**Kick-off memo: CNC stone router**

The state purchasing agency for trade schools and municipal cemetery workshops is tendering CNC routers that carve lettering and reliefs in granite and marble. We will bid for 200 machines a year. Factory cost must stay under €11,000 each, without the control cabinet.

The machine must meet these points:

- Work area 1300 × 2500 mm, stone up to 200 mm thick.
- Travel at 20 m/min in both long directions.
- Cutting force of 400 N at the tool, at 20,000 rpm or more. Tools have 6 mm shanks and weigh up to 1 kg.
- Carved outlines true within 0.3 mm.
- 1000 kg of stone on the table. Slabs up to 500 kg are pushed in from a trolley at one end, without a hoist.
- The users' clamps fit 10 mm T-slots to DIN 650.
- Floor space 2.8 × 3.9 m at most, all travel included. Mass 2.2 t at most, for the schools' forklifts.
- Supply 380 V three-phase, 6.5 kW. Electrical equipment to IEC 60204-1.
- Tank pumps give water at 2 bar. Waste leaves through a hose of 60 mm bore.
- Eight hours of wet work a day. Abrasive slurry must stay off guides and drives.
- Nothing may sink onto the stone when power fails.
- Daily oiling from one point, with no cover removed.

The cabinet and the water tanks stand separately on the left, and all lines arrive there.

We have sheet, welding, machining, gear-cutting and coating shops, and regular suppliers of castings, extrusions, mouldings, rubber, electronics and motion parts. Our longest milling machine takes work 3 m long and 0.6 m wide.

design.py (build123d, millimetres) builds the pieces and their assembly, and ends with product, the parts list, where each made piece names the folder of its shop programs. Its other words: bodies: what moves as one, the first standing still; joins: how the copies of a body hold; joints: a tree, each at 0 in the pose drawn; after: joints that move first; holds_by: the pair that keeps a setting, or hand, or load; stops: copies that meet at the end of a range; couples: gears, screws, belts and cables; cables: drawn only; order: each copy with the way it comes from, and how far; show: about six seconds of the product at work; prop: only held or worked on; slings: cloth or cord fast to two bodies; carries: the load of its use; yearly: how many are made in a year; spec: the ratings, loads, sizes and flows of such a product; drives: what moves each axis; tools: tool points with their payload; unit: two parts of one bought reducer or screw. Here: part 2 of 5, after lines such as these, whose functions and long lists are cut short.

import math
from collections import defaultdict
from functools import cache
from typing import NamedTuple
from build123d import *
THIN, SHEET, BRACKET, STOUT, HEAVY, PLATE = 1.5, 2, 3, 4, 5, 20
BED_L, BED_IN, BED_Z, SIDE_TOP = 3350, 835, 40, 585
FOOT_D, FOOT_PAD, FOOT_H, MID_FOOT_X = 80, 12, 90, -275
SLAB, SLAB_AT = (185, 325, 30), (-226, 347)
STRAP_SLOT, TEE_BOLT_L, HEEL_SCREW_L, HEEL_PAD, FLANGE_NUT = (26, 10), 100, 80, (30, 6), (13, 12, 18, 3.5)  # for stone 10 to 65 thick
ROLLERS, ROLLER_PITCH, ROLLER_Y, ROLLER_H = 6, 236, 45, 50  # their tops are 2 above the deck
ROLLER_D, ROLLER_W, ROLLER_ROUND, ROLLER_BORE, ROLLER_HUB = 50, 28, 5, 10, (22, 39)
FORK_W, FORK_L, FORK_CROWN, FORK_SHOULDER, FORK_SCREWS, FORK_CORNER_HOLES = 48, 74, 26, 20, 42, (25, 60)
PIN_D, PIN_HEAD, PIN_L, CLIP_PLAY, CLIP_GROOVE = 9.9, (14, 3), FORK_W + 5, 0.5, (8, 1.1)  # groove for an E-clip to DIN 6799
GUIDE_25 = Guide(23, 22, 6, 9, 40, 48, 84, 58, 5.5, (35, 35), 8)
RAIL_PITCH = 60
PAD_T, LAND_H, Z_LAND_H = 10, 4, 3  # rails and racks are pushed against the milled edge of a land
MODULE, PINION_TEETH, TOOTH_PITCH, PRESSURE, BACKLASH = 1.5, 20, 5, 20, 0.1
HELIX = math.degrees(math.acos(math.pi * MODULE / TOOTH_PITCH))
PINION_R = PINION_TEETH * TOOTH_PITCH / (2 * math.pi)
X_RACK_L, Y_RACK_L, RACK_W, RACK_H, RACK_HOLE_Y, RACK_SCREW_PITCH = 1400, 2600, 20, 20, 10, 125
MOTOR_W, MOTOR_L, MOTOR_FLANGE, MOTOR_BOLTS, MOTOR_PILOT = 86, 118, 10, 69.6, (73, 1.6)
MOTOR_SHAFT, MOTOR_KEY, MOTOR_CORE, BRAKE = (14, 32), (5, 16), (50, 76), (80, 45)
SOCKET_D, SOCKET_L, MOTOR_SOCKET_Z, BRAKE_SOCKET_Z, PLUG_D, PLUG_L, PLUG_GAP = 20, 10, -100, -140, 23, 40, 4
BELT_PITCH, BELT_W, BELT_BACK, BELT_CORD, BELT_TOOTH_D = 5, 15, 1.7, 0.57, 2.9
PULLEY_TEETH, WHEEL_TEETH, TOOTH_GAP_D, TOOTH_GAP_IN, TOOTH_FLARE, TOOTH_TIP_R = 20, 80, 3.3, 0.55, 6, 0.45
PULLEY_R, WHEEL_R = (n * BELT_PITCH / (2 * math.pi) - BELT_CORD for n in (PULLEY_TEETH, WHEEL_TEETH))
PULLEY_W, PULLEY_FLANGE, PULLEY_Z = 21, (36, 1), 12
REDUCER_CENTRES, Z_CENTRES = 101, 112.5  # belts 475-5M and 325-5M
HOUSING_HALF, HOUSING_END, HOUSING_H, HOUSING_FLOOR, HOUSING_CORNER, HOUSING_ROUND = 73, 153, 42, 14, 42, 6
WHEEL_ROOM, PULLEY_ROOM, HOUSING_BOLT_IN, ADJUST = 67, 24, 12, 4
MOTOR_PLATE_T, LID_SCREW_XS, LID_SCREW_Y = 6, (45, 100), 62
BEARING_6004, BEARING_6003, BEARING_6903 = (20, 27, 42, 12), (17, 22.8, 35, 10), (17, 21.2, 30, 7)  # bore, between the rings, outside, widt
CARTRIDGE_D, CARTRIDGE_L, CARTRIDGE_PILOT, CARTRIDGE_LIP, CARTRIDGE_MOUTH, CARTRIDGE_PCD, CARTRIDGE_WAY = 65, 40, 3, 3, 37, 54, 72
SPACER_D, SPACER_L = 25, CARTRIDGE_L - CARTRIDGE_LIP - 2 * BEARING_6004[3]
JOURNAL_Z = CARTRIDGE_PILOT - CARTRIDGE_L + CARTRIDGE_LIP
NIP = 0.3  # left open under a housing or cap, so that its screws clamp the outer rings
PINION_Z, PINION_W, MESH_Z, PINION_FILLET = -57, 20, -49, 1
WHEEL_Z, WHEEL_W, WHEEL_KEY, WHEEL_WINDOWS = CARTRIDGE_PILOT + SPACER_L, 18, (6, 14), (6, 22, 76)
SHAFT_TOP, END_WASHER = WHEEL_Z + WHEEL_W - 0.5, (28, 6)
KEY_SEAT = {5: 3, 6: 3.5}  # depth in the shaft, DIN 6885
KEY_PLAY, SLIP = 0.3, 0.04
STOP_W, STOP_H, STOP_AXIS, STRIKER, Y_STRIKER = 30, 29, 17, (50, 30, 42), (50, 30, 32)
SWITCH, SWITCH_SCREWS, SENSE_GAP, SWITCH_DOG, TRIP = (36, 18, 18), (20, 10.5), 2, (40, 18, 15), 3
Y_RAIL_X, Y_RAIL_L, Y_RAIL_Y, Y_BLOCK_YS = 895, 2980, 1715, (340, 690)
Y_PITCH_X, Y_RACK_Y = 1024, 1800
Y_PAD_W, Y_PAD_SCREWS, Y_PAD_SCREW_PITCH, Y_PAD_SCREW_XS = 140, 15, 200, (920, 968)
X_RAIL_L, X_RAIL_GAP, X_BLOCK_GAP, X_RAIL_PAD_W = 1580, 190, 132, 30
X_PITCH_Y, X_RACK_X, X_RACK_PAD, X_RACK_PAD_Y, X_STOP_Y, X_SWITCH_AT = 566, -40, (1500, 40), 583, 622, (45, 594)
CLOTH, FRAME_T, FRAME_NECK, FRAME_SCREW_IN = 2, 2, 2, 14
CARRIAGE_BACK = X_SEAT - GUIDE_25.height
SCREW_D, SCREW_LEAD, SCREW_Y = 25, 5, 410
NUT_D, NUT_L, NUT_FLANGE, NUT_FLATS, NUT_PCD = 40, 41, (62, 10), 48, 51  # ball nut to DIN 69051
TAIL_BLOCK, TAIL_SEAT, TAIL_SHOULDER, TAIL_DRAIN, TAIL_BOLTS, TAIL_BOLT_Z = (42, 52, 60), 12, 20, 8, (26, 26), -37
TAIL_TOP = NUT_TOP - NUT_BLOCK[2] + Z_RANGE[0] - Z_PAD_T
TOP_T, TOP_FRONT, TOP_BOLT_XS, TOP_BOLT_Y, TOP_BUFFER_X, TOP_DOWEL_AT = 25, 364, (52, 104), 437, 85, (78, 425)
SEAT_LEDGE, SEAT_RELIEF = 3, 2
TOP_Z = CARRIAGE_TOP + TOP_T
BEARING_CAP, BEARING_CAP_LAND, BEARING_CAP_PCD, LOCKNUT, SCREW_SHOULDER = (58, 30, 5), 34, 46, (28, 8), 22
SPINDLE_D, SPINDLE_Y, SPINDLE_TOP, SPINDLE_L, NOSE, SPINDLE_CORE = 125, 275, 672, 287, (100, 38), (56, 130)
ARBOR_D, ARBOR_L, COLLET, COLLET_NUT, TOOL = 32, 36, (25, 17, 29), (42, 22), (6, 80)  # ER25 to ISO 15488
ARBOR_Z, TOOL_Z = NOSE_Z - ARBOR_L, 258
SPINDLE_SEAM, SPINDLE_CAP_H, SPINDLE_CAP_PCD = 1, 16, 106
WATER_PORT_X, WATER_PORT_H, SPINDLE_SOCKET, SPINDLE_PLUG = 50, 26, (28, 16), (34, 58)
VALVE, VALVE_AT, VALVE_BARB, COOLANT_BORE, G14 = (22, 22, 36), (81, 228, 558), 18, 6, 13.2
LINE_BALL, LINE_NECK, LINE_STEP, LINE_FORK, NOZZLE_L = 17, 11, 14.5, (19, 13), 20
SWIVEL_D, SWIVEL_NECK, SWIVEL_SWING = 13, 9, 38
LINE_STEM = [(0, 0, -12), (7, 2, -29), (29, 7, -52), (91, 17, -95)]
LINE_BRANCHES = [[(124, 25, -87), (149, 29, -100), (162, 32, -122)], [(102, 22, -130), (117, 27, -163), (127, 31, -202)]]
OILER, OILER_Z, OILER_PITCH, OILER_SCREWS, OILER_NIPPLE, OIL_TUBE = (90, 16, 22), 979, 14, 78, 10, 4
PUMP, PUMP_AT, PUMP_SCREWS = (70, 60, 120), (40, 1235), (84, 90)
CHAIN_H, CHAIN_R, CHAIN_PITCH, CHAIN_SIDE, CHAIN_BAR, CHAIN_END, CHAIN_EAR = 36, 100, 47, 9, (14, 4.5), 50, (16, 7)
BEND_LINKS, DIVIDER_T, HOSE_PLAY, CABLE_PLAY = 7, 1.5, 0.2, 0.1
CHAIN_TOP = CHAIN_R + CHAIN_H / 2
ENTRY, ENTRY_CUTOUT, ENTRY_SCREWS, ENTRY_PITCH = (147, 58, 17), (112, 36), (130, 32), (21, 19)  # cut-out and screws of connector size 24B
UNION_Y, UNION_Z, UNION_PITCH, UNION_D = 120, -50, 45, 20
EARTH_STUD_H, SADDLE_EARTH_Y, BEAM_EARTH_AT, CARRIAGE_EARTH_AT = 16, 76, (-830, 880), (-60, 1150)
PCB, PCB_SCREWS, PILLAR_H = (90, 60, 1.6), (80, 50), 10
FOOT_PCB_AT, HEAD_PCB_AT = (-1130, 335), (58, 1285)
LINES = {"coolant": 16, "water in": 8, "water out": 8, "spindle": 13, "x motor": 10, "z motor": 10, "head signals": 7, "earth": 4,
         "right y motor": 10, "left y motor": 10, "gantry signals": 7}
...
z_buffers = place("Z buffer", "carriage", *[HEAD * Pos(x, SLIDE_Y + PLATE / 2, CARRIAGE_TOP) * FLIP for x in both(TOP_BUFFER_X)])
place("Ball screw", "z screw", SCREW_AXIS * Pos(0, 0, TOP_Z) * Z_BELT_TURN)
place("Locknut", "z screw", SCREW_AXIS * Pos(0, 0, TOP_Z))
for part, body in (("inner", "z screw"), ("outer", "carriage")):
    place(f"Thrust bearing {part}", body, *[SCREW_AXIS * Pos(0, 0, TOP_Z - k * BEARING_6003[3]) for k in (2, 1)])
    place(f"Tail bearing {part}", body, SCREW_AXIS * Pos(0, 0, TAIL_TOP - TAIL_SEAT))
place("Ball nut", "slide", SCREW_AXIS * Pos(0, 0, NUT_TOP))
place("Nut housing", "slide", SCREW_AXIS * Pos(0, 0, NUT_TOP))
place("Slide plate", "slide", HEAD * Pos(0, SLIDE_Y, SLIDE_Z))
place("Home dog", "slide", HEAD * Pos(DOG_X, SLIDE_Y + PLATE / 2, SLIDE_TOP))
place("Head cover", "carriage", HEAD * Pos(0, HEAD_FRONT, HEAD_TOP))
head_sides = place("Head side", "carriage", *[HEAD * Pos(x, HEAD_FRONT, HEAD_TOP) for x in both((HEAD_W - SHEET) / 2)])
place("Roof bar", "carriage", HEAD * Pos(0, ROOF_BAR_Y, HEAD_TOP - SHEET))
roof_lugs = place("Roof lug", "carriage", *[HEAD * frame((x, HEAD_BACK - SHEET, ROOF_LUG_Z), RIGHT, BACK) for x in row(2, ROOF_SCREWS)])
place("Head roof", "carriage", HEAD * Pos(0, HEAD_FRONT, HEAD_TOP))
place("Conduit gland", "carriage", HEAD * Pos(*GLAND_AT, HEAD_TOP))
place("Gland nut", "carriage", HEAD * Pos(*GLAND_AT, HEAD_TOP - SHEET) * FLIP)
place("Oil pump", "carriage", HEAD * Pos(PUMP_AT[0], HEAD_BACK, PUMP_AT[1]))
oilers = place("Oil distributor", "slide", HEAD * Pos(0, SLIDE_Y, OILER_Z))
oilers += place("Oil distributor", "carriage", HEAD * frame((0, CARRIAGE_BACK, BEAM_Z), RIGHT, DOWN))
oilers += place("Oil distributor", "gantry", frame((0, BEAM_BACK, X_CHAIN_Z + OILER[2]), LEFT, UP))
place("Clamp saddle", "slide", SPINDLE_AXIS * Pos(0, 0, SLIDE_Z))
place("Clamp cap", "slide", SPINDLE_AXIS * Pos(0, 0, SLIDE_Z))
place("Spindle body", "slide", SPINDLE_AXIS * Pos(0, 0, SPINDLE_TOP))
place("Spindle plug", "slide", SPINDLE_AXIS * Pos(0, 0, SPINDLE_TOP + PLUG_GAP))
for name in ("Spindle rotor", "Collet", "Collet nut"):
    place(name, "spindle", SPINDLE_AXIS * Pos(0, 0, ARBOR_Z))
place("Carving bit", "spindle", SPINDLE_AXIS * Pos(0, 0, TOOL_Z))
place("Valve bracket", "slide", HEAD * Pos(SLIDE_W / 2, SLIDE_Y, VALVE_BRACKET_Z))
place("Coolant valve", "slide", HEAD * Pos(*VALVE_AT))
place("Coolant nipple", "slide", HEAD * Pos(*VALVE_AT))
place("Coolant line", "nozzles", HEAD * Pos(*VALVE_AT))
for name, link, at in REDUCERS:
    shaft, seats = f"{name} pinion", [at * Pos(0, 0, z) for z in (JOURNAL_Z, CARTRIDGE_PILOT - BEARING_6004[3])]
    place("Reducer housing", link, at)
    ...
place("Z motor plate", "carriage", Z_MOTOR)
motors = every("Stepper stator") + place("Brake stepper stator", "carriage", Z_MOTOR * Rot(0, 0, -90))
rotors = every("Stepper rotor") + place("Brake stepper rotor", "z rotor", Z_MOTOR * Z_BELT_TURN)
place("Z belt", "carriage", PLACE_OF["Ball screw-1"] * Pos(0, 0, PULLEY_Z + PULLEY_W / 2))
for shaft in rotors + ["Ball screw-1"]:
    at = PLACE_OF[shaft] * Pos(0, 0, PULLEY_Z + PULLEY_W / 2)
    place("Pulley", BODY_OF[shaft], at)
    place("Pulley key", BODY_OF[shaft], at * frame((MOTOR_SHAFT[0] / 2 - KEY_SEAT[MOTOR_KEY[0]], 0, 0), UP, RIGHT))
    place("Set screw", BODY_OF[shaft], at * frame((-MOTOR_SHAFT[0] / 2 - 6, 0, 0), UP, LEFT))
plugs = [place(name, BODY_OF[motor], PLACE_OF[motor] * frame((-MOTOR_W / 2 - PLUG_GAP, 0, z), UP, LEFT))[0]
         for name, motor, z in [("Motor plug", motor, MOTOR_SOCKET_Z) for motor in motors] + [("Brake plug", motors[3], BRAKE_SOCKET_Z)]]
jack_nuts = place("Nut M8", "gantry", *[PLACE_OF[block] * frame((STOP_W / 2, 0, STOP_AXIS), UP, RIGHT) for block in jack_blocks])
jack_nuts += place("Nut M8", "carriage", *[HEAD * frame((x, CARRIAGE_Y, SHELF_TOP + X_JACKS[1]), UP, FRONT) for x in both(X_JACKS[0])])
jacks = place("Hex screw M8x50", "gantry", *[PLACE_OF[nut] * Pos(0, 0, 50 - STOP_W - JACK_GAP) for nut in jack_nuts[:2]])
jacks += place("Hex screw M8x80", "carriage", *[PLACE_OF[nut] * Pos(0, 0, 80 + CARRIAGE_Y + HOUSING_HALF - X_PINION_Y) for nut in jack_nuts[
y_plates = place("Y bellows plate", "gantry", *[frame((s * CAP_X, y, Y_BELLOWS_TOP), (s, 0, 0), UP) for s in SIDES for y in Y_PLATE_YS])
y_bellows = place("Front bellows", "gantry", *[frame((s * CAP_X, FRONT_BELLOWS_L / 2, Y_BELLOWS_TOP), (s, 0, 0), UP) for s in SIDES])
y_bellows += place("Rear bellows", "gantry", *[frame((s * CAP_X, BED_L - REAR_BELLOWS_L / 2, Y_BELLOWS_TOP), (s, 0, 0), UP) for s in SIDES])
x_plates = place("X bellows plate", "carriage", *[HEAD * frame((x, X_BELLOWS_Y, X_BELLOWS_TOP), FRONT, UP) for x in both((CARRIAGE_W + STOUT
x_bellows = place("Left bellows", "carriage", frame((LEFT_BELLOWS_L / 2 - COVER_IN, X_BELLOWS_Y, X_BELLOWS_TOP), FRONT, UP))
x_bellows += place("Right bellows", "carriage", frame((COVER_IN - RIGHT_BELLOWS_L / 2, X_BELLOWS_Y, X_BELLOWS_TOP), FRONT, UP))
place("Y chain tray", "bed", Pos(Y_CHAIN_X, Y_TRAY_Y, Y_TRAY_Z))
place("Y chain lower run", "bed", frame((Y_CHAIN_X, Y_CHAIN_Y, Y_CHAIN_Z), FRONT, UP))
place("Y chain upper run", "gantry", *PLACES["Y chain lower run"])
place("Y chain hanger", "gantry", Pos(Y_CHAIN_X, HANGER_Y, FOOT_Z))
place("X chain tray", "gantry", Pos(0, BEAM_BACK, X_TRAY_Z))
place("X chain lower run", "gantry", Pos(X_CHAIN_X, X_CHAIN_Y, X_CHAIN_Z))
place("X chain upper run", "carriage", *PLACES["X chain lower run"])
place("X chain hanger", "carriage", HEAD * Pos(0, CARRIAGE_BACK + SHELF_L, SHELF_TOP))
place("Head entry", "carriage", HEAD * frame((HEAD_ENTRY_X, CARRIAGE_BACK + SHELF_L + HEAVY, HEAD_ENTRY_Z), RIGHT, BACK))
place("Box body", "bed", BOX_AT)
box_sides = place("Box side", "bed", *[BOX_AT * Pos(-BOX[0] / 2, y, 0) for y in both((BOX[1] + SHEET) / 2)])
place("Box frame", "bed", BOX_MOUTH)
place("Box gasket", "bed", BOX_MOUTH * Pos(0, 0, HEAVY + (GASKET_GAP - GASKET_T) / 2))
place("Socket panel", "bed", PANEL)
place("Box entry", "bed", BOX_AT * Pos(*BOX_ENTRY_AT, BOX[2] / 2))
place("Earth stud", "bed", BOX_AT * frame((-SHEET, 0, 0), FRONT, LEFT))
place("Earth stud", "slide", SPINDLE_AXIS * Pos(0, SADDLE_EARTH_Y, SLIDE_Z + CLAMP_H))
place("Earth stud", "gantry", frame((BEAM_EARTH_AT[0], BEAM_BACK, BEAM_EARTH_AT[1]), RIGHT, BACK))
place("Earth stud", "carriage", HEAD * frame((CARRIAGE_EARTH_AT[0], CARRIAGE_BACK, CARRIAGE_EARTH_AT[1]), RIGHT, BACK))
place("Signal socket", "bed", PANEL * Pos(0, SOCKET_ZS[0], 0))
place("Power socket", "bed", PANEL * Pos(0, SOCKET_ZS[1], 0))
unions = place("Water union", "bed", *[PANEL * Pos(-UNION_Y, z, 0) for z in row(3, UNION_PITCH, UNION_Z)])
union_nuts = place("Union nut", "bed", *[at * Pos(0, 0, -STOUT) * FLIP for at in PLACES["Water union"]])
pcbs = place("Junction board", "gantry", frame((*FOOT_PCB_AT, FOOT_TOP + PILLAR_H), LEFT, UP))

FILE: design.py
pcbs += place("Junction board", "carriage", HEAD * frame((HEAD_PCB_AT[0], CARRIAGE_BACK + PILLAR_H, HEAD_PCB_AT[1]), LEFT, BACK))
pillars = [place("Pillar", BODY_OF[pcb], *[PLACE_OF[pcb] * Pos(p) for p in grid(row(2, PCB_SCREWS[0]), row(2, PCB_SCREWS[1]), [-PILLAR_H])]) for pcb in pcbs]


# ---------------------------------------------------------------- standard parts
def hex_socket(across, top, depth):
    with BuildSketch(Plane.XY.offset(top)) as hexagon:
        RegularPolygon(across / 2, 6, major_radius=False)
    extrude(hexagon.sketch, -depth, mode=Mode.SUBTRACT)


@cache
def make_cap_screw(m, length):
    with BuildPart() as screw:
        Cylinder(CAP_HEAD[m] / 2, m, align=STANDS)
        Cylinder(m / 2, length, align=HANGS)
        hex_socket(HEX_KEY[m], m, 0.55 * m)
    return screw.part


@cache
def make_hex_screw(m, length):
    with BuildPart() as screw:
        with BuildSketch():
            RegularPolygon(HEX_HEAD[m][0] / 2, 6, major_radius=False)
        extrude(amount=HEX_HEAD[m][1])
        Cylinder(m / 2, length, align=HANGS)
    return screw.part


@cache
def make_button_screw(m, length):
    with BuildPart() as screw:
        with BuildSketch(Plane.XZ):
            with BuildLine():
                edge = Polyline((0.38 * m, 0.55 * m), (0, 0.55 * m), (0, -length), (m / 2, -length), (m / 2, 0), (0.95 * m, 0), (0.95 * m, 0.08 * m))
                RadiusArc(edge @ 0, edge @ 1, m)
            make_face()
        revolve(axis=Axis.Z)
        hex_socket(0.6 * m, 0.55 * m, 0.35 * m)
    return screw.part


@cache
def make_sunk_screw(m, length):
    with BuildPart() as screw:
        Cone(m / 2, SUNK_HEAD * m / 2, (SUNK_HEAD - 1) * m / 2, align=HANGS)
        Cylinder(m / 2, length, align=HANGS)
        hex_socket(m - 2, 0, 0.4 * m)
    return screw.part


@cache
def make_set_screw(m, length):
    with BuildPart() as screw:
        Cylinder(m / 2, length, align=HANGS)
        hex_socket(m / 2, 0, m / 2)
    return screw.part


@cache
def make_nut(m, across, height):
    with BuildPart() as nut:
        with BuildSketch():
            RegularPolygon(across / 2, 6, major_radius=False)
            Circle(m / 2, mode=Mode.SUBTRACT)
        extrude(amount=height)
    return nut.part


@cache
def make_ring(bore, outside, height):
    with BuildPart() as bush:
        Cylinder(outside / 2, height, align=STANDS)
        Hole(bore / 2)
    return bush.part


@cache
def make_inner_ring(bearing):
    return make_ring(bearing[0], bearing[1], bearing[3])


@cache
def make_outer_ring(bearing):
    return make_ring(bearing[1] + 0.1, bearing[2], bearing[3])


@cache
def make_flange_nut():
    across, height, flange, rim = FLANGE_NUT
    with BuildPart() as nut:
        add(make_nut(8, across, height))
        add(make_ring(8, flange, rim))
    return nut.part


@cache
def make_tee_bolt():
    with BuildPart() as bolt:
        Box(15, 15, 6, align=HANGS)
        Cylinder(4, TEE_BOLT_L, align=STANDS)
    return bolt.part


@cache
def make_heel_screw():
    """It stands on its head, and is turned until the strap lies level."""
    with BuildPart() as screw:
        Cylinder(HEEL_PAD[0] / 2, HEEL_PAD[1], align=STANDS)
        chamfer(screw.edges().filter_by(GeomType.CIRCLE), 0.6)
        Cylinder(4, HEEL_PAD[1] + HEEL_SCREW_L, align=STANDS)
    return screw.part


@cache
def make_retaining_clip():
    with BuildPart() as clip:
        with BuildSketch():
            Circle(8)
            Circle(CLIP_GROOVE[0] / 2, mode=Mode.SUBTRACT)
            span(0, 8, -3.3, 3.3, Mode.SUBTRACT)
        extrude(amount=1)
    return clip.part


@cache
def make_rivet(d, grip):
    with BuildPart() as rivet:
        with BuildSketch(Plane.XZ):
            with BuildLine():
                shank = Polyline((0.875 * d, 0), (d / 2, 0), (d / 2, -grip), (0.875 * d, -grip))
                axis = Line((0, 0.6 * d), (0, -grip - 0.6 * d))
                RadiusArc(axis @ 0, shank @ 0, d)
                RadiusArc(shank @ 1, axis @ 1, d)
            make_face()
        revolve(axis=Axis.Z)
    return rivet.part


@cache
def make_dowel(d, length):
    with BuildPart() as dowel:
        Cylinder(d / 2, length, align=STANDS)
        chamfer(dowel.edges().filter_by(GeomType.CIRCLE), 1)
    return dowel.part


@cache
def make_key(w, length):
    with BuildPart() as key:
        with BuildSketch():
            SlotOverall(length, w)
        extrude(amount=w)
    return key.part


def key_seat(key, d, z):
    """Mills the seat of a parallel key in the +x side of the shaft being built."""
    with BuildSketch(Plane((d / 2 - KEY_SEAT[key[0]], 0, z), x_dir=UP, z_dir=RIGHT)) as seat:
        SlotOverall(key[1], key[0])
    extrude(seat.sketch, key[0], mode=Mode.SUBTRACT)


@cache
def make_pillar():
    with BuildPart() as pillar:
        with BuildSketch():
            RegularPolygon(2.5, 6, major_radius=False)
        extrude(amount=PILLAR_H)
        Cylinder(1.5, 6, align=HANGS)
        drill(tapped(3, [(0, 0, PILLAR_H)], DOWN, 7))
    return pillar.part


@cache
def make_buffer(d, height, m, stud):
    with BuildPart() as buffer:
        Cylinder(d / 2, height, align=STANDS)
        fillet(buffer.edges().sort_by(Axis.Z)[-1], d / 8)
        Cylinder(m / 2, stud, align=HANGS)
    return buffer.part


@cache
def make_levelling_foot():
    with BuildPart() as foot:
        with BuildSketch(Plane.XZ):
            outline((0, 0), (FOOT_D / 2, 0), (FOOT_D / 2, FOOT_PAD / 2), (FOOT_D / 4, FOOT_PAD), (10, FOOT_PAD), (10, FOOT_H), (0, FOOT_H))
        revolve(axis=Axis.Z)
    return foot.part


def make_slab():
    with BuildPart() as slab:
        Box(*SLAB, align=STANDS)
    return slab.part


# ---------------------------------------------------------------- bought guides, motors, belts and ball screw
def rail_holes(g, length):
    return clear(g.screw, grid(row(int((length - 40) // RAIL_PITCH) + 1, RAIL_PITCH), [0], [g.rail_h]), DOWN, g.rail_h, g.seat)


def block_holes(g):
    return tapped(g.screw, grid(row(2, g.pattern[0]), row(2, g.pattern[1]), [g.height]), DOWN, g.thread)


def rail_outline(g, play=0.0):
    """The rail's section, waisted under its ball tracks."""
    w, h = g.rail_w / 2 + play, g.rail_h
    half = [(w, 0), (w, 0.3 * h), (w - 3, 0.42 * h), (w - 3, 0.55 * h), (w, 0.7 * h), (w, 0.88 * h), (w - 2, h + play)]
    return half + [(-y, z) for y, z in half[::-1]]


@cache
def make_rail(g, length):
    with BuildPart() as rail:
        with BuildSketch(Plane.YZ):
            outline(*rail_outline(g))
        extrude(amount=length / 2, both=True)
        drill(rail_holes(g, length))
    return rail.part


@cache
def make_block(g):
    with BuildPart() as block:
        with Locations((0, 0, g.lift)):
            Box(g.body_l, g.block_w, g.height - g.lift, align=STANDS)
            Box(g.block_l, g.block_w - 1, g.height - g.lift - 1, align=STANDS)  # end caps with wipers
        with BuildSketch(Plane.YZ):
            outline(*rail_outline(g, SLIP))
        extrude(amount=g.block_l, both=True, mode=Mode.SUBTRACT)
        drill(block_holes(g))
    return block.part


MOTOR_HOLES = clear(6, grid(row(2, MOTOR_BOLTS), row(2, MOTOR_BOLTS), [-MOTOR_FLANGE]), UP, MOTOR_FLANGE)


@cache
def make_stepper_stator(brake=False):
    with BuildPart() as stator:
        with BuildSketch():
            RectangleRounded(MOTOR_W, MOTOR_W, 5)
        extrude(amount=-MOTOR_L)
        with BuildSketch(Plane.XY.offset(-MOTOR_FLANGE)):
            with GridLocations(MOTOR_W, MOTOR_W, 2, 2):
                RectangleRounded(30, 30, 6)
        extrude(amount=-MOTOR_L, mode=Mode.SUBTRACT)
        Cylinder(MOTOR_PILOT[0] / 2, MOTOR_PILOT[1], align=STANDS)
        if brake:
            with Locations((0, 0, -MOTOR_L)):
                Cylinder(BRAKE[0] / 2, BRAKE[1], align=HANGS)
        with BuildSketch(Plane.YZ.offset(-MOTOR_W / 2 - SOCKET_L)):
            with Locations(*[(0, z) for z in (MOTOR_SOCKET_Z, BRAKE_SOCKET_Z)[:1 + brake]]):
                Circle(SOCKET_D / 2)
        extrude(amount=1.5 * SOCKET_L)
        with Locations((0, 0, -MOTOR_L / 2)):
            Cylinder(MOTOR_CORE[0] / 2 + 0.3, MOTOR_CORE[1] + 2, mode=Mode.SUBTRACT)
        drill(MOTOR_HOLES, Holes([(0, 0, MOTOR_PILOT[1])], DOWN, MOTOR_SHAFT[0] + 0.1, MOTOR_L - 8))
    return stator.part


@cache
def make_stepper_rotor():
    with BuildPart() as rotor:
        with Locations((0, 0, MOTOR_SHAFT[1])):
            Cylinder(MOTOR_SHAFT[0] / 2, MOTOR_SHAFT[1] + MOTOR_L - 10, align=HANGS)
        with Locations((0, 0, -MOTOR_L / 2)):
            Cylinder(MOTOR_CORE[0] / 2, MOTOR_CORE[1])
        key_seat(MOTOR_KEY, MOTOR_SHAFT[0], PULLEY_Z + PULLEY_W / 2)
    return rotor.part


def pulley_section(r, teeth):
    """HTD 5M grooves: a round root, flanks that open outward, and rounded tips."""
    root = Vector(polar(TOOTH_GAP_D / 2, 90 + TOOTH_FLARE))
    mouth = root + polar(TOOTH_GAP_D, TOOTH_FLARE)
    with BuildSketch() as groove:
        with BuildLine():
            flanks = Polyline(root, mouth, (mouth.X, -mouth.Y), (root.X, -root.Y))
            ThreePointArc(flanks @ 0, (-TOOTH_GAP_D / 2, 0), flanks @ 1)
        make_face()
    with BuildSketch() as section:
        Circle(r)
        with PolarLocations(r - TOOTH_GAP_IN, teeth):
            add(groove.sketch, mode=Mode.SUBTRACT)
        fillet([v for v in section.vertices() if math.hypot(v.X, v.Y) > r - 0.01], TOOTH_TIP_R)
    return section.sketch


def keyed_bore(d, key, length):
    """Cuts a bore with its keyway through the wheel being built."""
    with BuildSketch() as bore:
        Circle(d / 2)
        span(0, d / 2 - KEY_SEAT[key[0]] + key[0] + KEY_PLAY, *row(2, key[0]))
    extrude(bore.sketch, length, both=True, mode=Mode.SUBTRACT)


@cache
def make_belt_wheel():
    with BuildPart() as wheel:
        extrude(pulley_section(WHEEL_R, WHEEL_TEETH), WHEEL_W, dir=UP)
        keyed_bore(BEARING_6004[0], WHEEL_KEY, WHEEL_W)
        drill(Holes([(0, 0, 0)], UP, BEARING_6004[0], WHEEL_W, sink=BEARING_6004[0] + 1),
              Holes(ring(WHEEL_WINDOWS[0], WHEEL_WINDOWS[2], WHEEL_W, 30), DOWN, WHEEL_WINDOWS[1], WHEEL_W))
    return wheel.part


@cache
def make_pulley():
    with BuildPart() as pulley:
        extrude(pulley_section(PULLEY_R, PULLEY_TEETH), PULLEY_W / 2, both=True)
        with Locations(*[(0, 0, z) for z in row(2, PULLEY_W - PULLEY_FLANGE[1])]):
            Cylinder(PULLEY_FLANGE[0] / 2, PULLEY_FLANGE[1])
        keyed_bore(MOTOR_SHAFT[0], MOTOR_KEY, PULLEY_W)
        drill(tapped(4, [(-PULLEY_R, 0, 0)], RIGHT, PULLEY_R))
    return pulley.part


def hull(r0, r1, centres, mode=Mode.ADD):
    """Two circles on the x axis and the tangents between them, in the sketch being drawn."""
    leave = math.degrees(math.acos((r0 - r1) / centres))
    (ax, ay), (bx, by) = polar(r0, leave), polar(r1, leave)
    with BuildLine() as loop:
        ThreePointArc((ax, ay), (-r0, 0), (ax, -ay))
        Line((ax, -ay), (centres + bx, -by))
        ThreePointArc((centres + bx, -by), (centres + r1, 0), (centres + bx, by))
        Line((centres + bx, by), (ax, ay))
    make_face(loop.edges(), mode=mode)


@cache
def make_belt(r, teeth, centres):
    """A belt round a wheel at the origin and a motor pulley on +x."""
    leave = math.degrees(math.acos((r - PULLEY_R) / centres))
    spots = [polar(r - TOOTH_GAP_IN, a) for k in range(teeth) if leave <= (a := 360 * k / teeth) <= 360 - leave]
    spots += [Vector(polar(PULLEY_R - TOOTH_GAP_IN, a)) + (centres, 0) for a in row(PULLEY_TEETH + 1, 360 / PULLEY_TEETH) if abs(a) <= leave]
    for a in both(leave):
        start, end = Vector(polar(r - TOOTH_GAP_IN, a)), Vector(polar(PULLEY_R - TOOTH_GAP_IN, a)) + (centres, 0)
        first = leave % (360 / teeth) / 360 * teeth * BELT_PITCH or BELT_PITCH
        spots += [start + (end - start).normalized() * (first + k * BELT_PITCH) for k in range(int(((end - start).length - first) / BELT_PITCH))]
    with BuildPart() as belt:
        with BuildSketch():
            hull(r + BELT_BACK, PULLEY_R + BELT_BACK, centres)
            hull(r, PULLEY_R, centres, Mode.SUBTRACT)
            with Locations(*spots):
                Circle(BELT_TOOTH_D / 2)
        extrude(amount=BELT_W / 2, both=True)
    return belt.part


def make_ball_screw():
    """Sold with its ends machined; the origin is the top of its thrust bearings. The ball track is left out"""
    journal, tail, seat = BEARING_6003[0] / 2, TAIL_TOP - TAIL_SEAT - TOP_Z, -2 * BEARING_6003[3]
    steps = [(journal, tail), (TAIL_SHOULDER / 2, tail + BEARING_6903[3]), (SCREW_D / 2, TAIL_TOP - TOP_Z), (SCREW_SHOULDER / 2, -TOP_T - SEAT_RELIEF),
             (journal, seat), (MOTOR_SHAFT[0] / 2, PULLEY_Z), (0, PULLEY_Z + PULLEY_W)]
    with BuildPart() as screw:
        with BuildSketch(Plane.XZ):
            for (r, z0), (_, z1) in zip(steps, steps[1:]):
                span(0, r, z0, z1)
        revolve(axis=Axis.Z)
        key_seat(MOTOR_KEY, MOTOR_SHAFT[0], PULLEY_Z + PULLEY_W / 2)
    return screw.part


BALL_NUT_HOLES = clear(6, [(*polar(NUT_PCD / 2, a + b), NUT_FLANGE[1]) for a in (0, 180) for b in (-45, 0, 45)], DOWN, NUT_FLANGE[1])


def make_ball_nut():
    with BuildPart() as nut:
        with BuildSketch():
            Circle(NUT_FLANGE[0] / 2)
            Rectangle(NUT_FLANGE[0] + 2, NUT_FLATS, mode=Mode.INTERSECT)
        extrude(amount=NUT_FLANGE[1])
        Cylinder((NUT_D - SLIP) / 2, NUT_L, align=HANGS)
        Hole(SCREW_D / 2 + SLIP)
        drill(BALL_NUT_HOLES)
    return nut.part


def make_locknut():
    with BuildPart() as nut:
        Cylinder(LOCKNUT[0] / 2, LOCKNUT[1], align=STANDS)
        chamfer(nut.edges().sort_by(Axis.Z)[0], (LOCKNUT[0] - SCREW_SHOULDER) / 2)
        Hole(BEARING_6003[0] / 2)
        with PolarLocations(LOCKNUT[0] / 2, 4):
            Box(4, 4, LOCKNUT[1], align=STANDS, mode=Mode.SUBTRACT)
    return nut.part

# ---------------------------------------------------------------- bought spindle, coolant and oil parts
def make_spindle_body():
    r, length = SPINDLE_D / 2, SPINDLE_L + NOSE[1]
    with BuildPart() as body:
        with BuildSketch(Plane.XZ):
            outline((0, 0), (r - 2, 0), (r, -2), (r, -SPINDLE_L), (r - 2, -SPINDLE_L), (NOSE[0] / 2, -length), (0, -length))
            with Locations((r, -SPINDLE_CAP_H), ((r - 2 + NOSE[0] / 2) / 2, NOSE[1] / 2 - length)):  # seams of the top cap and the nose cap
                Rectangle(2 * SPINDLE_SEAM, SPINDLE_SEAM, mode=Mode.SUBTRACT)
        revolve(axis=Axis.Z)
        with Locations(*ring(4, SPINDLE_CAP_PCD, 0)):
            add(make_cap_screw(6, 12))
        Cylinder(SPINDLE_SOCKET[0] / 2, SPINDLE_SOCKET[1], align=STANDS)
        with BuildSketch():
            with GridLocations(2 * WATER_PORT_X, 0, 2, 1):
                RegularPolygon(7, 6, major_radius=False)
        extrude(amount=WATER_PORT_H / 2)
        with GridLocations(2 * WATER_PORT_X, 0, 2, 1):
            Cylinder(6, WATER_PORT_H, align=STANDS)
        with Locations((0, 0, -20)):  # water jacket, open to both ports
            add(make_ring(2 * WATER_PORT_X - 8, 2 * WATER_PORT_X + 8, 200), rotation=(180, 0, 0), mode=Mode.SUBTRACT)
        with Locations((0, 0, -SPINDLE_L / 2)):
            Cylinder(SPINDLE_CORE[0] / 2 + 0.4, SPINDLE_CORE[1] + 2, mode=Mode.SUBTRACT)
        drill(Holes(grid(both(WATER_PORT_X), [0], [WATER_PORT_H]), DOWN, 5, WATER_PORT_H + 22),
              Holes([(0, 0, -length)], UP, ARBOR_D + 0.1, SPINDLE_L + 0.5), Holes(ring(6, 76, -length, 0), UP, 8, 4))
    return body.part


def make_spindle_rotor():
    with BuildPart() as rotor:
        Cylinder(ARBOR_D / 2, ARBOR_L + SPINDLE_L, align=STANDS)
        with Locations((0, 0, SPINDLE_TOP - SPINDLE_L / 2 - ARBOR_Z)):
            Cylinder(SPINDLE_CORE[0] / 2, SPINDLE_CORE[1])
        Cone(COLLET[0] / 2, COLLET[1] / 2, COLLET[2], align=STANDS, mode=Mode.SUBTRACT)
        Cylinder(COLLET[1] / 2, COLLET[2] + 10, align=STANDS, mode=Mode.SUBTRACT)
        with Locations(*grid([0], both(ARBOR_D / 2), [ARBOR_L - 9])):  # spanner flats
            Box(ARBOR_D, 5, 10, mode=Mode.SUBTRACT)
    return rotor.part


def make_collet():
    with BuildPart() as collet:
        Cone(COLLET[0] / 2, COLLET[1] / 2, COLLET[2], align=STANDS)
        Cone(COLLET[0] / 2 - 3, COLLET[0] / 2, 5, align=HANGS)
        Hole(TOOL[0] / 2 - 0.02)  # its jaws are drawn in by the nut
        with PolarLocations(0, 3, angular_range=180):  # slits
            Box(COLLET[0] + 2, 0.6, 2 * COLLET[2] - 10, mode=Mode.SUBTRACT)
    return collet.part


def make_collet_nut():
    r, top = COLLET_NUT[0] / 2, COLLET_NUT[1] - 5
    with BuildPart() as nut:
        with BuildSketch(Plane.XZ):
            outline((COLLET[0] / 2 - 3, -5), (r - 3, -5), (r, -2), (r, top), (ARBOR_D / 2, top), (ARBOR_D / 2, -1), (COLLET[0] / 2 - 0.6, -1))
        revolve(axis=Axis.Z)
        with PolarLocations(r, 6):
            Box(5, 5, 16, mode=Mode.SUBTRACT)
    return nut.part


def make_carving_bit():
    with BuildPart() as bit:
        with BuildSketch(Plane.XZ):
            outline((0, 0), (0.3, 0), (TOOL[0] / 2, 12), (TOOL[0] / 2, TOOL[1]), (0, TOOL[1]))
        revolve(axis=Axis.Z)
    return bit.part


@cache
def make_plug(d, length, thread, depth):
    """A keyed round plug, whose ring screws onto its socket."""
    with BuildPart() as plug:
        with BuildSketch(Plane.XZ):
            outline((thread / 2, 0), (d / 2, 0), (d / 2, 0.35 * length), (0.42 * d, 0.35 * length), (0.42 * d, 0.75 * length),
                    (0.3 * d, length), (0, length), (0, depth), (thread / 2, depth))
        revolve(axis=Axis.Z)
    return plug.part


VALVE_HOLES = tapped(4, grid([VALVE[0] / 2], [0], (15, 29)), LEFT, 7)
VALVE_OUTLET = tapped(G14, [(0, 0, 0)], UP, 10)  # G1/4


def make_coolant_valve():
    with BuildPart() as valve:
        Box(*VALVE, align=STANDS)
        chamfer(valve.edges().filter_by(Axis.Z), 3)
        Cylinder(6, VALVE[2] + VALVE_BARB, align=STANDS)
        with BuildSketch(Plane.XZ.offset(VALVE[1] / 2)):  # its thumb lever, open
            with Locations((0, VALVE[2] / 2)):
                Circle(6)
                SlotOverall(28, 5, rotation=90)
        extrude(amount=8)
        Hole(COOLANT_BORE / 2)
        drill(VALVE_HOLES, VALVE_OUTLET)
    return valve.part


def knuckles(points):
    """The ball joints of a jointed hose that is bent through the points."""
    path = Edge.make_spline([Vector(p) for p in points])
    count = round(path.length / LINE_STEP)
    return [path @ (k / count) for k in range(count + 1)]


def make_coolant_nipple():
    """The threaded end of the jointed hose, with its first ball."""
    with BuildPart() as nipple:
        Cylinder(G14 / 2, 9, align=STANDS)
        with BuildSketch():
            RegularPolygon(8, 6, major_radius=False)
        extrude(amount=-5)
        Cylinder(SWIVEL_NECK / 2, -LINE_STEM[0][2], align=HANGS)
        with Locations(LINE_STEM[0]):
            Sphere(SWIVEL_D / 2)
            Cone(SWIVEL_D / 2, COOLANT_BORE / 2, SWIVEL_D / 2, align=HANGS, mode=Mode.SUBTRACT)
        Hole(COOLANT_BORE / 2)
    return nipple.part


def make_coolant_line():
    """Jointed hose with a fork and two nozzles. The rim of its first socket meets the nipple's neck at both ends of the swing."""
    rim = SWIVEL_D / 2 * math.cos(math.asin(SWIVEL_NECK / SWIVEL_D) + math.radians(SWIVEL_SWING / 2))
    runs = [knuckles(LINE_STEM)] + [knuckles([LINE_STEM[-1], *branch]) for branch in LINE_BRANCHES]
    links = [(Plane(a, z_dir=b - a).location, (b - a).length) for run in runs for a, b in zip(run, run[1:])]
    nozzles = [Plane(run[-1], z_dir=run[-1] - run[-2]).location for run in runs[1:]]
    balls, fork = runs[0] + runs[1][1:] + runs[2][1:], runs[0][-1]
    with BuildPart() as line:
        with Locations(fork):
            Sphere(LINE_FORK[0] / 2 + 1.5)
        with Locations(*[Plane(fork, z_dir=ball - fork).location for ball in (runs[0][-2], runs[1][1], runs[2][1])]):
            Cylinder(LINE_FORK[0] / 2, LINE_FORK[1], align=STANDS)
        with Locations(*balls):
            Sphere(LINE_BALL / 2)
        with Locations(*nozzles):
            Cone(LINE_NECK / 2 + 1, COOLANT_BORE / 2, NOZZLE_L, align=STANDS)
        with Locations(*balls):
            Sphere(COOLANT_BORE / 2 + 2, mode=Mode.SUBTRACT)
        for at, length in links:
            with Locations(at):
                Cylinder(COOLANT_BORE / 2, length, align=STANDS, mode=Mode.SUBTRACT)
        with Locations(*nozzles):
            Cylinder(COOLANT_BORE / 3, NOZZLE_L, align=STANDS, mode=Mode.SUBTRACT)
        with Locations(Pos(LINE_STEM[0]) * Rot(0, -SWIVEL_SWING / 2, 0)):
            Sphere((SWIVEL_D + SLIP) / 2, mode=Mode.SUBTRACT)
            with Locations((0, 0, rim)):
                Cylinder(LINE_BALL / 2, LINE_BALL / 2, align=STANDS, mode=Mode.SUBTRACT)
    return line.part


OILER_HOLES = clear(4, grid(row(2, OILER_SCREWS), [-OILER[1]], [0]), BACK, OILER[1])


@cache
def make_oil_distributor():
    """Five outlets below, their metering screws above, the inlet at +x."""
    with BuildPart() as oiler:
        with Locations((0, -OILER[1] / 2, 0)):
            Box(*OILER)
            with GridLocations(OILER_PITCH, 0, 5, 1):
                Cylinder(4.5, OILER[2] / 2 + OILER_NIPPLE, align=HANGS)
                Cylinder(3.5, OILER[2] / 2 + 8, align=STANDS)
            Cylinder(5, OILER[0] / 2 + OILER_NIPPLE, rotation=(0, 90, 0), align=STANDS)
        drill(OILER_HOLES)
    return oiler.part


PUMP_HOLES = clear(4, grid(row(2, PUMP_SCREWS[0]), [BRACKET], row(2, PUMP_SCREWS[1])), FRONT, BRACKET)


def make_oil_pump():
    with BuildPart() as pump:
        with BuildSketch(Plane.XZ):
            RectangleRounded(PUMP_SCREWS[0] + 14, PUMP[2], 5)
        extrude(amount=-BRACKET)
        with BuildSketch():
            with Locations((0, PUMP[1] / 2)):
                RectangleRounded(PUMP[0], PUMP[1], 8)
        extrude(amount=PUMP[2] / 2, both=True)
        with Locations((-15, PUMP[1] / 2, PUMP[2] / 2)):  # plunger and its knob
            Cylinder(4, 30, align=STANDS)
            with Locations((0, 0, 32)):
                Sphere(11)
        with Locations((17, PUMP[1] / 2, PUMP[2] / 2)):  # filler cap
            Cylinder(13, 10, align=STANDS)
        with Locations(*grid(row(3, OILER_PITCH), [PUMP[1] / 2], [-PUMP[2] / 2])):
            Cylinder(4.5, OILER_NIPPLE, align=HANGS)
        drill(PUMP_HOLES)
    return pump.part


# ---------------------------------------------------------------- bought bellows, drag chains and electric parts
def arch(w, drop, outer, inner):
    """A bellows' section between two depths under its crest; drop: the lengths of its legs."""
    a, b = w / 2 - outer, w / 2 - inner
    return [(a, -drop[0]), (a, -outer), (-a, -outer), (-a, -drop[1]), (-b, -drop[1]), (-b, -inner), (b, -inner), (b, -drop[0])]


def frame_screws(w, drop, y):
    x = w / 2 - FRAME_SCREW_IN
    return [(x, y, -30), (-x, y, -30), (x, y, 40 - drop[0])]


def bellows_holes(w, drop, length):
    return [clear(4, frame_screws(w, drop, s * (length / 2 - FRAME_T)), (0, s, 0), FRAME_T) for s in SIDES]


@cache
def make_bellows(w, drop, length, folds):
    """A fold opens to 8 less than twice its depth, and closes to 3. The stiffeners in the folds, which ride on the rails, are left out"""
    (count, fold), pleated = folds, length - 2 * (FRAME_T + FRAME_NECK)
    creases = [(y, 0 if k % 2 else fold - CLOTH) for k, y in enumerate(row(2 * count + 1, pleated / (2 * count)))]
    creases = [(FRAME_T - length / 2, fold - CLOTH), *creases, (length / 2 - FRAME_T, fold - CLOTH)]
    with BuildPart() as bellows:
        add(Solid.make_loft([Wire.make_polygon([(x, y, z) for x, z in arch(w, drop, depth, depth + CLOTH)]) for y, depth in creases], ruled=True))
        with BuildSketch(*[Plane.XZ.offset(y) for y in row(2, length - FRAME_T)]):
            outline(*arch(w, drop, 0, fold))
        extrude(amount=FRAME_T / 2, both=True)
        drill(*bellows_holes(w, drop, length))
    return bellows.part


def chain_holes(w, links, level):
    """The holes in the ears of a chain's end link; level: -1 on the lower run, 1 on the upper."""
    spots = grid(row(2, 24, -links * CHAIN_PITCH - CHAIN_END / 2), both(w / 2 + CHAIN_EAR[0] - 6), [level * CHAIN_TOP])
    return clear(5, spots, (0, 0, -level), CHAIN_EAR[1])


def lane_width(name):
    return LINES[name] + max(LINES[name] * (HOSE_PLAY if name in HOSES else CABLE_PLAY), 1)


def lane(name, w):
    """How far a line lies from the middle of a chain that is w wide."""
    before = list(LINES)[:list(LINES).index(name)]
    return w / 2 - CHAIN_SIDE - sum(lane_width(other) + DIVIDER_T * (other in DIVIDER_AFTER) for other in before) - lane_width(name) / 2


def make_chain_run(w, links, level):
    """The lower run lies in the tray; the upper run, with the bend, goes with the axis."""
    pins = [Vector(polar(CHAIN_R, 180 * k / BEND_LINKS - 90)) for k in range(BEND_LINKS)] if level > 0 else []
    pins += [Vector(-k * CHAIN_PITCH, level * CHAIN_R) for k in range(links + 1)]
    spans = [(Pos((a + b) / 2) * Rot(0, 0, math.degrees(math.atan2((b - a).Y, (b - a).X))), (b - a).length) for a, b in zip(pins, pins[1:])]
    end = pins[-1].X
    with BuildPart() as run:
        for layer in (0, 1):  # side plates lap over each other, outer and inner in turn
            with BuildSketch(Plane.XZ.offset(w / 2 - layer * CHAIN_SIDE / 2)):
                for at, length in spans[(layer + (level > 0)) % 2::2]:
                    with Locations(at):
                        SlotCenterToCenter(length, CHAIN_H - layer)
            extrude(amount=-CHAIN_SIDE / 2)
        with BuildSketch(Plane.XZ):
            with Locations(*[at * Pos(0, y) for at, _ in spans for y in row(2, CHAIN_H - CHAIN_BAR[1] - 2)]):
                Rectangle(*CHAIN_BAR)
        extrude(amount=w / 2 - 1)
        with BuildSketch(Plane.YZ.offset(end)):
            span(-w / 2, CHAIN_SIDE - w / 2, *row(2, CHAIN_H, level * CHAIN_R))
            span(-w / 2 - CHAIN_EAR[0], -w / 2, level * CHAIN_TOP, level * (CHAIN_TOP - CHAIN_EAR[1]))
        extrude(amount=-CHAIN_END)
        mirror(about=Plane.XZ)
        with BuildSketch(*[Plane.XZ.offset(lane_width(name) / 2 - lane(name, w)) for name in DIVIDER_AFTER]):  # dividers, in every second link
            with Locations(*[at for at, _ in spans[::2]]):
                Rectangle(CHAIN_BAR[0] - 2, CHAIN_H - CHAIN_BAR[1])
        extrude(amount=DIVIDER_T)
        drill(chain_holes(w, links, level))
    return run.part


SWITCH_HOLES = clear(3, grid([SWITCH_SCREWS[0]], row(2, SWITCH_SCREWS[1]), [SWITCH[2]]), DOWN, SWITCH[2], 3)


@cache
def make_home_switch():
    """Its sensing head is at the origin, its lead leaves at +x."""
    with BuildPart() as switch:
        with Locations(((SWITCH[0] - SWITCH[1]) / 2, 0, 0)):
            Box(*SWITCH, align=STANDS)
        fillet(switch.edges().filter_by(Axis.Z), 1.5)
        drill(SWITCH_HOLES)
    return switch.part


def socket_holes(size):
    return clear(4, grid(row(2, size[0] + 18), row(2, size[1] - 4), [5]), DOWN, 5)


def make_socket(size):
    """A rectangular heavy-duty bulkhead socket; size is its panel cut-out."""
    with BuildPart() as socket:
        with BuildSketch():
            RectangleRounded(size[0] + 28, size[1] + 8, 4)
        extrude(amount=5)
        with BuildSketch():
            RectangleRounded(size[0] + 6, size[1] + 6, 5)
        extrude(amount=28)
        with BuildSketch(Plane.XY.offset(28)):
            RectangleRounded(*size, 3)
        extrude(amount=-14, mode=Mode.SUBTRACT)
        with Locations((0, 0, 14)):
            with GridLocations(8, 14, int(size[0] // 9), 2):
                Cylinder(1.25, 10, align=STANDS)
        Box(size[0] - 4, size[1] - 4, 20, align=HANGS)
        drill(socket_holes(size))
    return socket.part


@cache
def make_water_union():
    with BuildPart() as union:
        with BuildSketch():
            RegularPolygon(13.5, 6, major_radius=False)
        extrude(amount=8)
        Cylinder(UNION_D / 2, 18, align=HANGS)
        Cylinder(6, 64)
        Hole(COOLANT_BORE / 2)
    return union.part


@cache
def make_earth_stud():
    with BuildPart() as stud:
        with BuildSketch():
            RegularPolygon(6.5, 6, major_radius=False)
        extrude(amount=10)
        Cylinder(3, 10, align=HANGS)
        Cylinder(3, EARTH_STUD_H, align=STANDS)
    return stud.part


ENTRY_HOLES = clear(5, grid(row(2, ENTRY_SCREWS[0]), row(2, ENTRY_SCREWS[1]), [ENTRY[2]]), DOWN, ENTRY[2], 5)
ENTRY_SPOTS = grid(row(5, ENTRY_PITCH[0]), row(2, ENTRY_PITCH[1]), [0])


def make_cable_entry(ways):
    """A split frame whose rubber grommets seal and grip each line; frame and grommets are one solid"""
    with BuildPart() as entry:
        with BuildSketch():
            RectangleRounded(*ENTRY[:2], 5)
            for name, spot in zip(ways, ENTRY_SPOTS):
                with Locations(spot):
                    Circle(LINES.get(name, OIL_TUBE) / 2, mode=Mode.SUBTRACT)
        extrude(amount=ENTRY[2])
        drill(ENTRY_HOLES)
    return entry.part


@cache
def make_gland(thread, across, bore, height):
    """The insert that closes it and grips cables or conduit is left out"""
    with BuildPart() as gland:
        with BuildSketch():
            RegularPolygon(across / 2, 6, major_radius=False, rotation=30)
        extrude(amount=6)
        Cylinder(across / 2 - 1, height, align=STANDS)
        chamfer(gland.edges().sort_by(Axis.Z)[-1], 2)
        Cylinder(thread / 2, 12, align=HANGS)
        Hole(bore / 2)
    return gland.part


# ---------------------------------------------------------------- rack drive, the same on X and on both sides of Y
def rack_holes(length):
    return clear(6, grid(row(round(length / RACK_SCREW_PITCH), RACK_SCREW_PITCH), [RACK_HOLE_Y], [RACK_H]), DOWN, RACK_H, 7)


def helical_rack(length):
    """Left-handed; the pitch line is the x axis, and the teeth point to -y."""
    flank, lean = math.tan(math.radians(PRESSURE)) / math.cos(math.radians(HELIX)), math.tan(math.radians(HELIX))
    gap = TOOTH_PITCH / 4
    tooth = [(-gap - flank * MODULE, -MODULE), (-gap + flank * 1.25 * MODULE, 1.25 * MODULE)]
    tooth += [(-x, y) for x, y in tooth[::-1]]
    edge = [(middle + x, y) for middle in row(length // TOOTH_PITCH + 3, TOOTH_PITCH, lean * RACK_H / 2) for x, y in tooth]
    with BuildPart() as rack:
        with BuildSketch():
            outline(*edge, (edge[-1][0], RACK_W - MODULE), (edge[0][0], RACK_W - MODULE))
        extrude(amount=RACK_H * math.hypot(1, lean), dir=(-lean, 0, 1))
        Box(length, 3 * RACK_W, 3 * RACK_H, mode=Mode.INTERSECT)
        drill(rack_holes(length))
    return rack.part


@cache
def make_y_rack():
    return helical_rack(Y_RACK_L)


def make_x_rack():
    return helical_rack(X_RACK_L)


def pinion_section():
    """The involute teeth in the plane square to the axis, with a tooth on +x."""
    pressure = math.atan(math.tan(math.radians(PRESSURE)) / math.cos(math.radians(HELIX)))
    base, root, tip = PINION_R * math.cos(pressure), PINION_R - 1.25 * MODULE, PINION_R + MODULE
    at_base = (TOOTH_PITCH / 2 - BACKLASH) / (2 * PINION_R) + math.tan(pressure) - pressure
    rolls = [math.sqrt((tip / base) ** 2 - 1) * k / 5 for k in range(6)]
    flank = [(base * math.hypot(1, u), math.degrees(at_base - u + math.atan(u))) for u in rolls]
    step, foot, land = 360 / PINION_TEETH, flank[0][1], flank[-1][1]
    with BuildSketch() as section:
        with BuildLine():
            for middle in row(PINION_TEETH, step, step / 2):
                for s in SIDES:
                    Line(polar(root, middle + s * foot), polar(base, middle + s * foot))
                    Spline(*[polar(r, middle + s * a) for r, a in flank])
                ThreePointArc(*[polar(tip, middle + a) for a in (-land, 0, land)])
                ThreePointArc(*[polar(root, middle + a) for a in (foot, step / 2, step - foot)])
        make_face()
    return section.face()


PINION_SHAFT_HOLE = tapped(6, [(0, 0, SHAFT_TOP)], DOWN, 12, blind=True)


@cache
def make_pinion_shaft():
    """The teeth run as hobbed and hardened, not ground"""
    twist, r = math.degrees(math.tan(math.radians(HELIX)) / PINION_R), BEARING_6004[0] / 2
    start = Pos(0, 0, PINION_Z) * Rot(0, 0, twist * (PINION_Z - MESH_Z)) * pinion_section()
    with BuildPart() as shaft:
        add(Solid.extrude_linear_with_rotation(start, (0, 0, PINION_Z), (0, 0, PINION_W), twist * PINION_W))
        with BuildSketch(Plane.XZ):
            span(0, SPACER_D / 2, PINION_Z + PINION_W, JOURNAL_Z)
            outline((0, JOURNAL_Z), (r, JOURNAL_Z), (r, SHAFT_TOP - 0.5), (r - 0.5, SHAFT_TOP), (0, SHAFT_TOP))  # 20 k5, for two 6004
            span(0, SPACER_D / 2 + PINION_FILLET, PINION_Z + PINION_W, PINION_Z + PINION_W + PINION_FILLET)
            with Locations((SPACER_D / 2 + PINION_FILLET, PINION_Z + PINION_W + PINION_FILLET)):
                Circle(PINION_FILLET, mode=Mode.SUBTRACT)
        revolve(axis=Axis.Z)
        key_seat(WHEEL_KEY, 2 * r, WHEEL_Z + WHEEL_W / 2)
        drill(PINION_SHAFT_HOLE)
    return shaft.part


END_WASHER_HOLE = clear(6, [(0, 0, END_WASHER[1])], DOWN, END_WASHER[1], sunk=True)


@cache
def make_end_washer():
    with BuildPart() as washer:
        Cylinder(END_WASHER[0] / 2, END_WASHER[1], align=STANDS)
        drill(END_WASHER_HOLE)
    return washer.part


@cache
def make_inner_spacer():
    return make_ring(BEARING_6004[0] + 0.1, SPACER_D, SPACER_L)


@cache
def make_outer_spacer():
    return make_ring(CARTRIDGE_MOUTH, BEARING_6004[2] - 0.1, SPACER_L)


CARTRIDGE_HOLES = tapped(5, ring(4, CARTRIDGE_PCD, -NIP), DOWN, 13, blind=True)


@cache
def make_bearing_cartridge():
    r, seat, mouth, floor = (CARTRIDGE_D - 0.1) / 2, BEARING_6004[2] / 2, CARTRIDGE_MOUTH / 2, CARTRIDGE_LIP - CARTRIDGE_L
    with BuildPart() as cartridge:
        with BuildSketch(Plane.XZ):  # 42 H7, for two 6004
            outline((seat, -NIP - 0.5), (seat + 0.5, -NIP), (r - 0.5, -NIP), (r, -NIP - 0.5), (r, 1 - CARTRIDGE_L), (r - 1, -CARTRIDGE_L),
                    (mouth, -CARTRIDGE_L), (mouth, floor), (seat, floor))
        revolve(axis=Axis.Z)
        drill(CARTRIDGE_HOLES)
    return cartridge.part


LID_HALF = [(HOUSING_END, HOUSING_HALF - HOUSING_CORNER), (HOUSING_END - HOUSING_CORNER, HOUSING_HALF),
            (HOUSING_CORNER - HOUSING_HALF, HOUSING_HALF), (-HOUSING_HALF, HOUSING_HALF - HOUSING_CORNER)]
LID_OUTLINE = LID_HALF + [(x, -y) for x, y in LID_HALF[::-1]]
LID_SLOTS = clear(6, grid(LID_SCREW_XS, both(LID_SCREW_Y), [MOTOR_PLATE_T]), DOWN, MOTOR_PLATE_T)
LID_HOLES = tapped(6, spotted(motors[:1], MOTOR_HOLES, "Reducer lid-1"), DOWN, MOTOR_PLATE_T)
PILOT_HOLE = MOTOR_PILOT[0] + 0.3  # NEMA 34 pilot


@cache
def make_reducer_lid():
    """Carries the motor, and slides in its slots to tension the belt."""
    with BuildPart() as lid:
        with BuildSketch():
            outline(*LID_OUTLINE)
            with Locations((REDUCER_CENTRES, 0)):
                Circle(PILOT_HOLE / 2, mode=Mode.SUBTRACT)
            with Locations(*[p[:2] for p in LID_SLOTS.at]):
                SlotCenterToCenter(ADJUST, LID_SLOTS.d, mode=Mode.SUBTRACT)
        extrude(amount=MOTOR_PLATE_T)
        drill(LID_HOLES)
    return lid.part


HOUSING_SLOTS = clear(8, grid((HOUSING_BOLT_IN - HOUSING_HALF, HOUSING_END - HOUSING_BOLT_IN), both(HOUSING_HALF - HOUSING_BOLT_IN), [HOUSING_FLOOR]), DOWN, HOUSING_FLOOR)
HOUSING_CARTRIDGE_HOLES = clear(5, ring(4, CARTRIDGE_PCD, HOUSING_FLOOR), DOWN, HOUSING_FLOOR - CARTRIDGE_PILOT, 5.5)
HOUSING_LID_HOLES = tapped(6, spotted(["Reducer lid-1"], LID_SLOTS, "Reducer housing-1"), DOWN, 15, blind=True)
HOUSING_RELIEFS = Holes(grid([REDUCER_CENTRES + MOTOR_BOLTS / 2], row(2, MOTOR_BOLTS), [HOUSING_H]), DOWN, 11, 2)  # room for the motor screws' tips


@cache
def make_reducer_housing():
    """Slides in its slots toward the rack, to set the mesh."""
    with BuildPart() as housing:
        with BuildSketch() as base:
            span(-HOUSING_HALF, HOUSING_END, -HOUSING_HALF, HOUSING_HALF)
            fillet(base.vertices(), HOUSING_ROUND)
            Circle(CARTRIDGE_MOUTH / 2, mode=Mode.SUBTRACT)
            with Locations(*[p[:2] for p in HOUSING_SLOTS.at]):
                SlotCenterToCenter(ADJUST, HOUSING_SLOTS.d, rotation=90, mode=Mode.SUBTRACT)
        extrude(amount=HOUSING_FLOOR)
        with BuildSketch(Plane.XY.offset(HOUSING_FLOOR)):
            outline(*LID_OUTLINE)
            hull(WHEEL_ROOM, PULLEY_ROOM, REDUCER_CENTRES, Mode.SUBTRACT)
        extrude(amount=HOUSING_H - HOUSING_FLOOR)
        drill(Holes([(0, 0, 0)], UP, CARTRIDGE_D, CARTRIDGE_PILOT), HOUSING_CARTRIDGE_HOLES, HOUSING_LID_HOLES, HOUSING_RELIEFS)
    return housing.part


STOP_HOLE = tapped(8, [(STOP_W / 2, 0, STOP_AXIS)], LEFT, STOP_W)


@cache
def make_stop_block():
    """Carries a buffer, or a jack screw."""
    with BuildPart() as block:
        Box(STOP_W, STOP_W, STOP_H, align=STANDS)
        drill(STOP_HOLE)
    return block.part


STRIKER_HOLES, Y_STRIKER_HOLES = (clear(m, grid(row(2, size[0] / 2), [0], [size[2]]), DOWN, size[2], m + 1) for m, size in ((6, STRIKER), (8, Y_STRIKER)))


def sawn_block(size, *holes):
    with BuildPart() as block:
        Box(*size, align=STANDS)
        drill(*holes)
    return block.part


def make_striker():
    return sawn_block(STRIKER, STRIKER_HOLES)


@cache
def make_y_striker():
    return sawn_block(Y_STRIKER, Y_STRIKER_HOLES)


@cache
def make_switch_dog():
    """Its switch sees it from TRIP past the working travel until the buffer is squeezed."""
    return sawn_block(SWITCH_DOG)


# ---------------------------------------------------------------- pads under rails and racks
class Pad(NamedTuple):
    """A flat bar whose seats are milled beside a land: its length, and the y of its own edges and of the land's."""
    length: float
    edges: list
    land: list


RAIL_EDGE, RACK_BACK = GUIDE_25.rail_w / 2, RACK_W - MODULE
Y_PADS = [Pad(Y_RAIL_L, [s * RAIL_EDGE, s * (RAIL_EDGE - Y_PAD_W)], [-s * RAIL_EDGE, s * (Y_RAIL_X + RACK_BACK - Y_PITCH_X)]) for s in SIDES]
BEAM_RAIL_PAD = Pad(X_RAIL_L, [RAIL_EDGE - X_RAIL_PAD_W, RAIL_EDGE], [RAIL_EDGE - X_RAIL_PAD_W, -RAIL_EDGE])
BEAM_RACK_PAD = Pad(X_RACK_PAD[0], row(2, X_RACK_PAD[1]), [X_PITCH_Y + RACK_BACK - X_RACK_PAD_Y, X_RACK_PAD[1] / 2])
Y_PAD_HOLES = [clear(6, grid(row(Y_PAD_SCREWS, Y_PAD_SCREW_PITCH, BED_L / 2 - Y_RAIL_Y), [s * (Y_RAIL_X - x) for x in Y_PAD_SCREW_XS], [LAND_H]), DOWN, PAD_T + LAND_H, 6.5)
               for s in SIDES]
Y_PAD_THREADS = [tapped(6, spotted([rail], rail_holes(GUIDE_25, Y_RAIL_L), base) + spotted([rack], rack_holes(Y_RACK_L), base), DOWN, PAD_T)
                 for rail, rack, base in zip(y_rails, y_racks, y_rail_pads)]
X_RAIL_PAD_HOLES = tapped(6, spotted(x_rails[:1], rail_holes(GUIDE_25, X_RAIL_L), x_rail_pads[0]), DOWN, PAD_T)
X_RACK_PAD_HOLES = tapped(6, spotted(["X rack-1"], rack_holes(X_RACK_L), "X rack pad-1"), DOWN, PAD_T)


def pad(size, *holes):
    with BuildPart() as flat:
        with BuildSketch(Plane.YZ):
            span(*size.edges, -PAD_T, 0)
            span(*size.land, 0, LAND_H)
        extrude(amount=size.length / 2, both=True)
        drill(*holes)
    return flat.part


# The bed is too large for mill and router, so a Y pad is milled by itself, levelled on its side beam, bedded in epoxy and screwed down
def make_left_y_rail_pad():
    return pad(Y_PADS[0], Y_PAD_HOLES[0], Y_PAD_THREADS[0])


def make_right_y_rail_pad():
    return pad(Y_PADS[1], Y_PAD_HOLES[1], Y_PAD_THREADS[1])


# The X pads are milled and tapped on the welded beam; the tap drill runs on a little into the tube, which is drawn whole
@cache
def make_x_rail_pad():
    return pad(BEAM_RAIL_PAD, X_RAIL_PAD_HOLES)


def make_x_rack_pad():
    return pad(BEAM_RACK_PAD, X_RACK_PAD_HOLES)


# ---------------------------------------------------------------- rollers, table and trough
@cache
def make_roller():
    with BuildPart() as roller:
        Cylinder(ROLLER_D / 2, ROLLER_W)
        fillet(roller.edges().filter_by(GeomType.CIRCLE), ROLLER_ROUND)
        Cylinder(ROLLER_HUB[0] / 2, ROLLER_HUB[1])
        Hole(ROLLER_BORE / 2)
    return roller.part


CLIP_AT = FORK_W + CLIP_PLAY


@cache
def make_roller_pin():
    with BuildPart() as pin:
        with BuildSketch(Plane.XZ):
            span(0, PIN_HEAD[0] / 2, -PIN_HEAD[1], 0)
            outline((0, 0), (PIN_D / 2, 0), (PIN_D / 2, PIN_L - 0.5), (PIN_D / 2 - 0.5, PIN_L), (0, PIN_L))
            span(CLIP_GROOVE[0] / 2, PIN_D, CLIP_AT, CLIP_AT + CLIP_GROOVE[1], Mode.SUBTRACT)
        revolve(axis=Axis.Z)
    return pin.part


FORK_HOLES = clear(6, grid([0], row(2, FORK_SCREWS), [STOUT]), DOWN, STOUT)
FORK_SPARE_HOLES = clear(5, grid(row(2, FORK_CORNER_HOLES[0]), row(2, FORK_CORNER_HOLES[1]), [STOUT]), DOWN, STOUT)


@cache
def make_roller_fork():
    """Its ears stand upright and do not lean inward, so that the punch comes out between them"""
    half, top = FORK_W / 2, ROLLER_H + FORK_CROWN / 2
    edge = [(FORK_L / 2, 0), (FORK_L / 2, FORK_SHOULDER), (FORK_CROWN / 2, top)]
    with BuildPart() as fork:
        extrude(folded(Plane.XZ, STOUT, (-half, top), (-half, 0), (half, 0), (half, top)), FORK_L / 2, both=True)
        with BuildSketch(Plane.YZ) as ear:
            outline(*edge, *[(-y, z) for y, z in edge[::-1]])
            fillet(ear.vertices().group_by(Axis.Y)[-1], FORK_CROWN / 2)
            with Locations((0, ROLLER_H)):
                Circle(ROLLER_BORE / 2 + 0.1, mode=Mode.SUBTRACT)
        extrude(amount=half, both=True, mode=Mode.INTERSECT)
        drill(FORK_HOLES, FORK_SPARE_HOLES)
    return fork.part
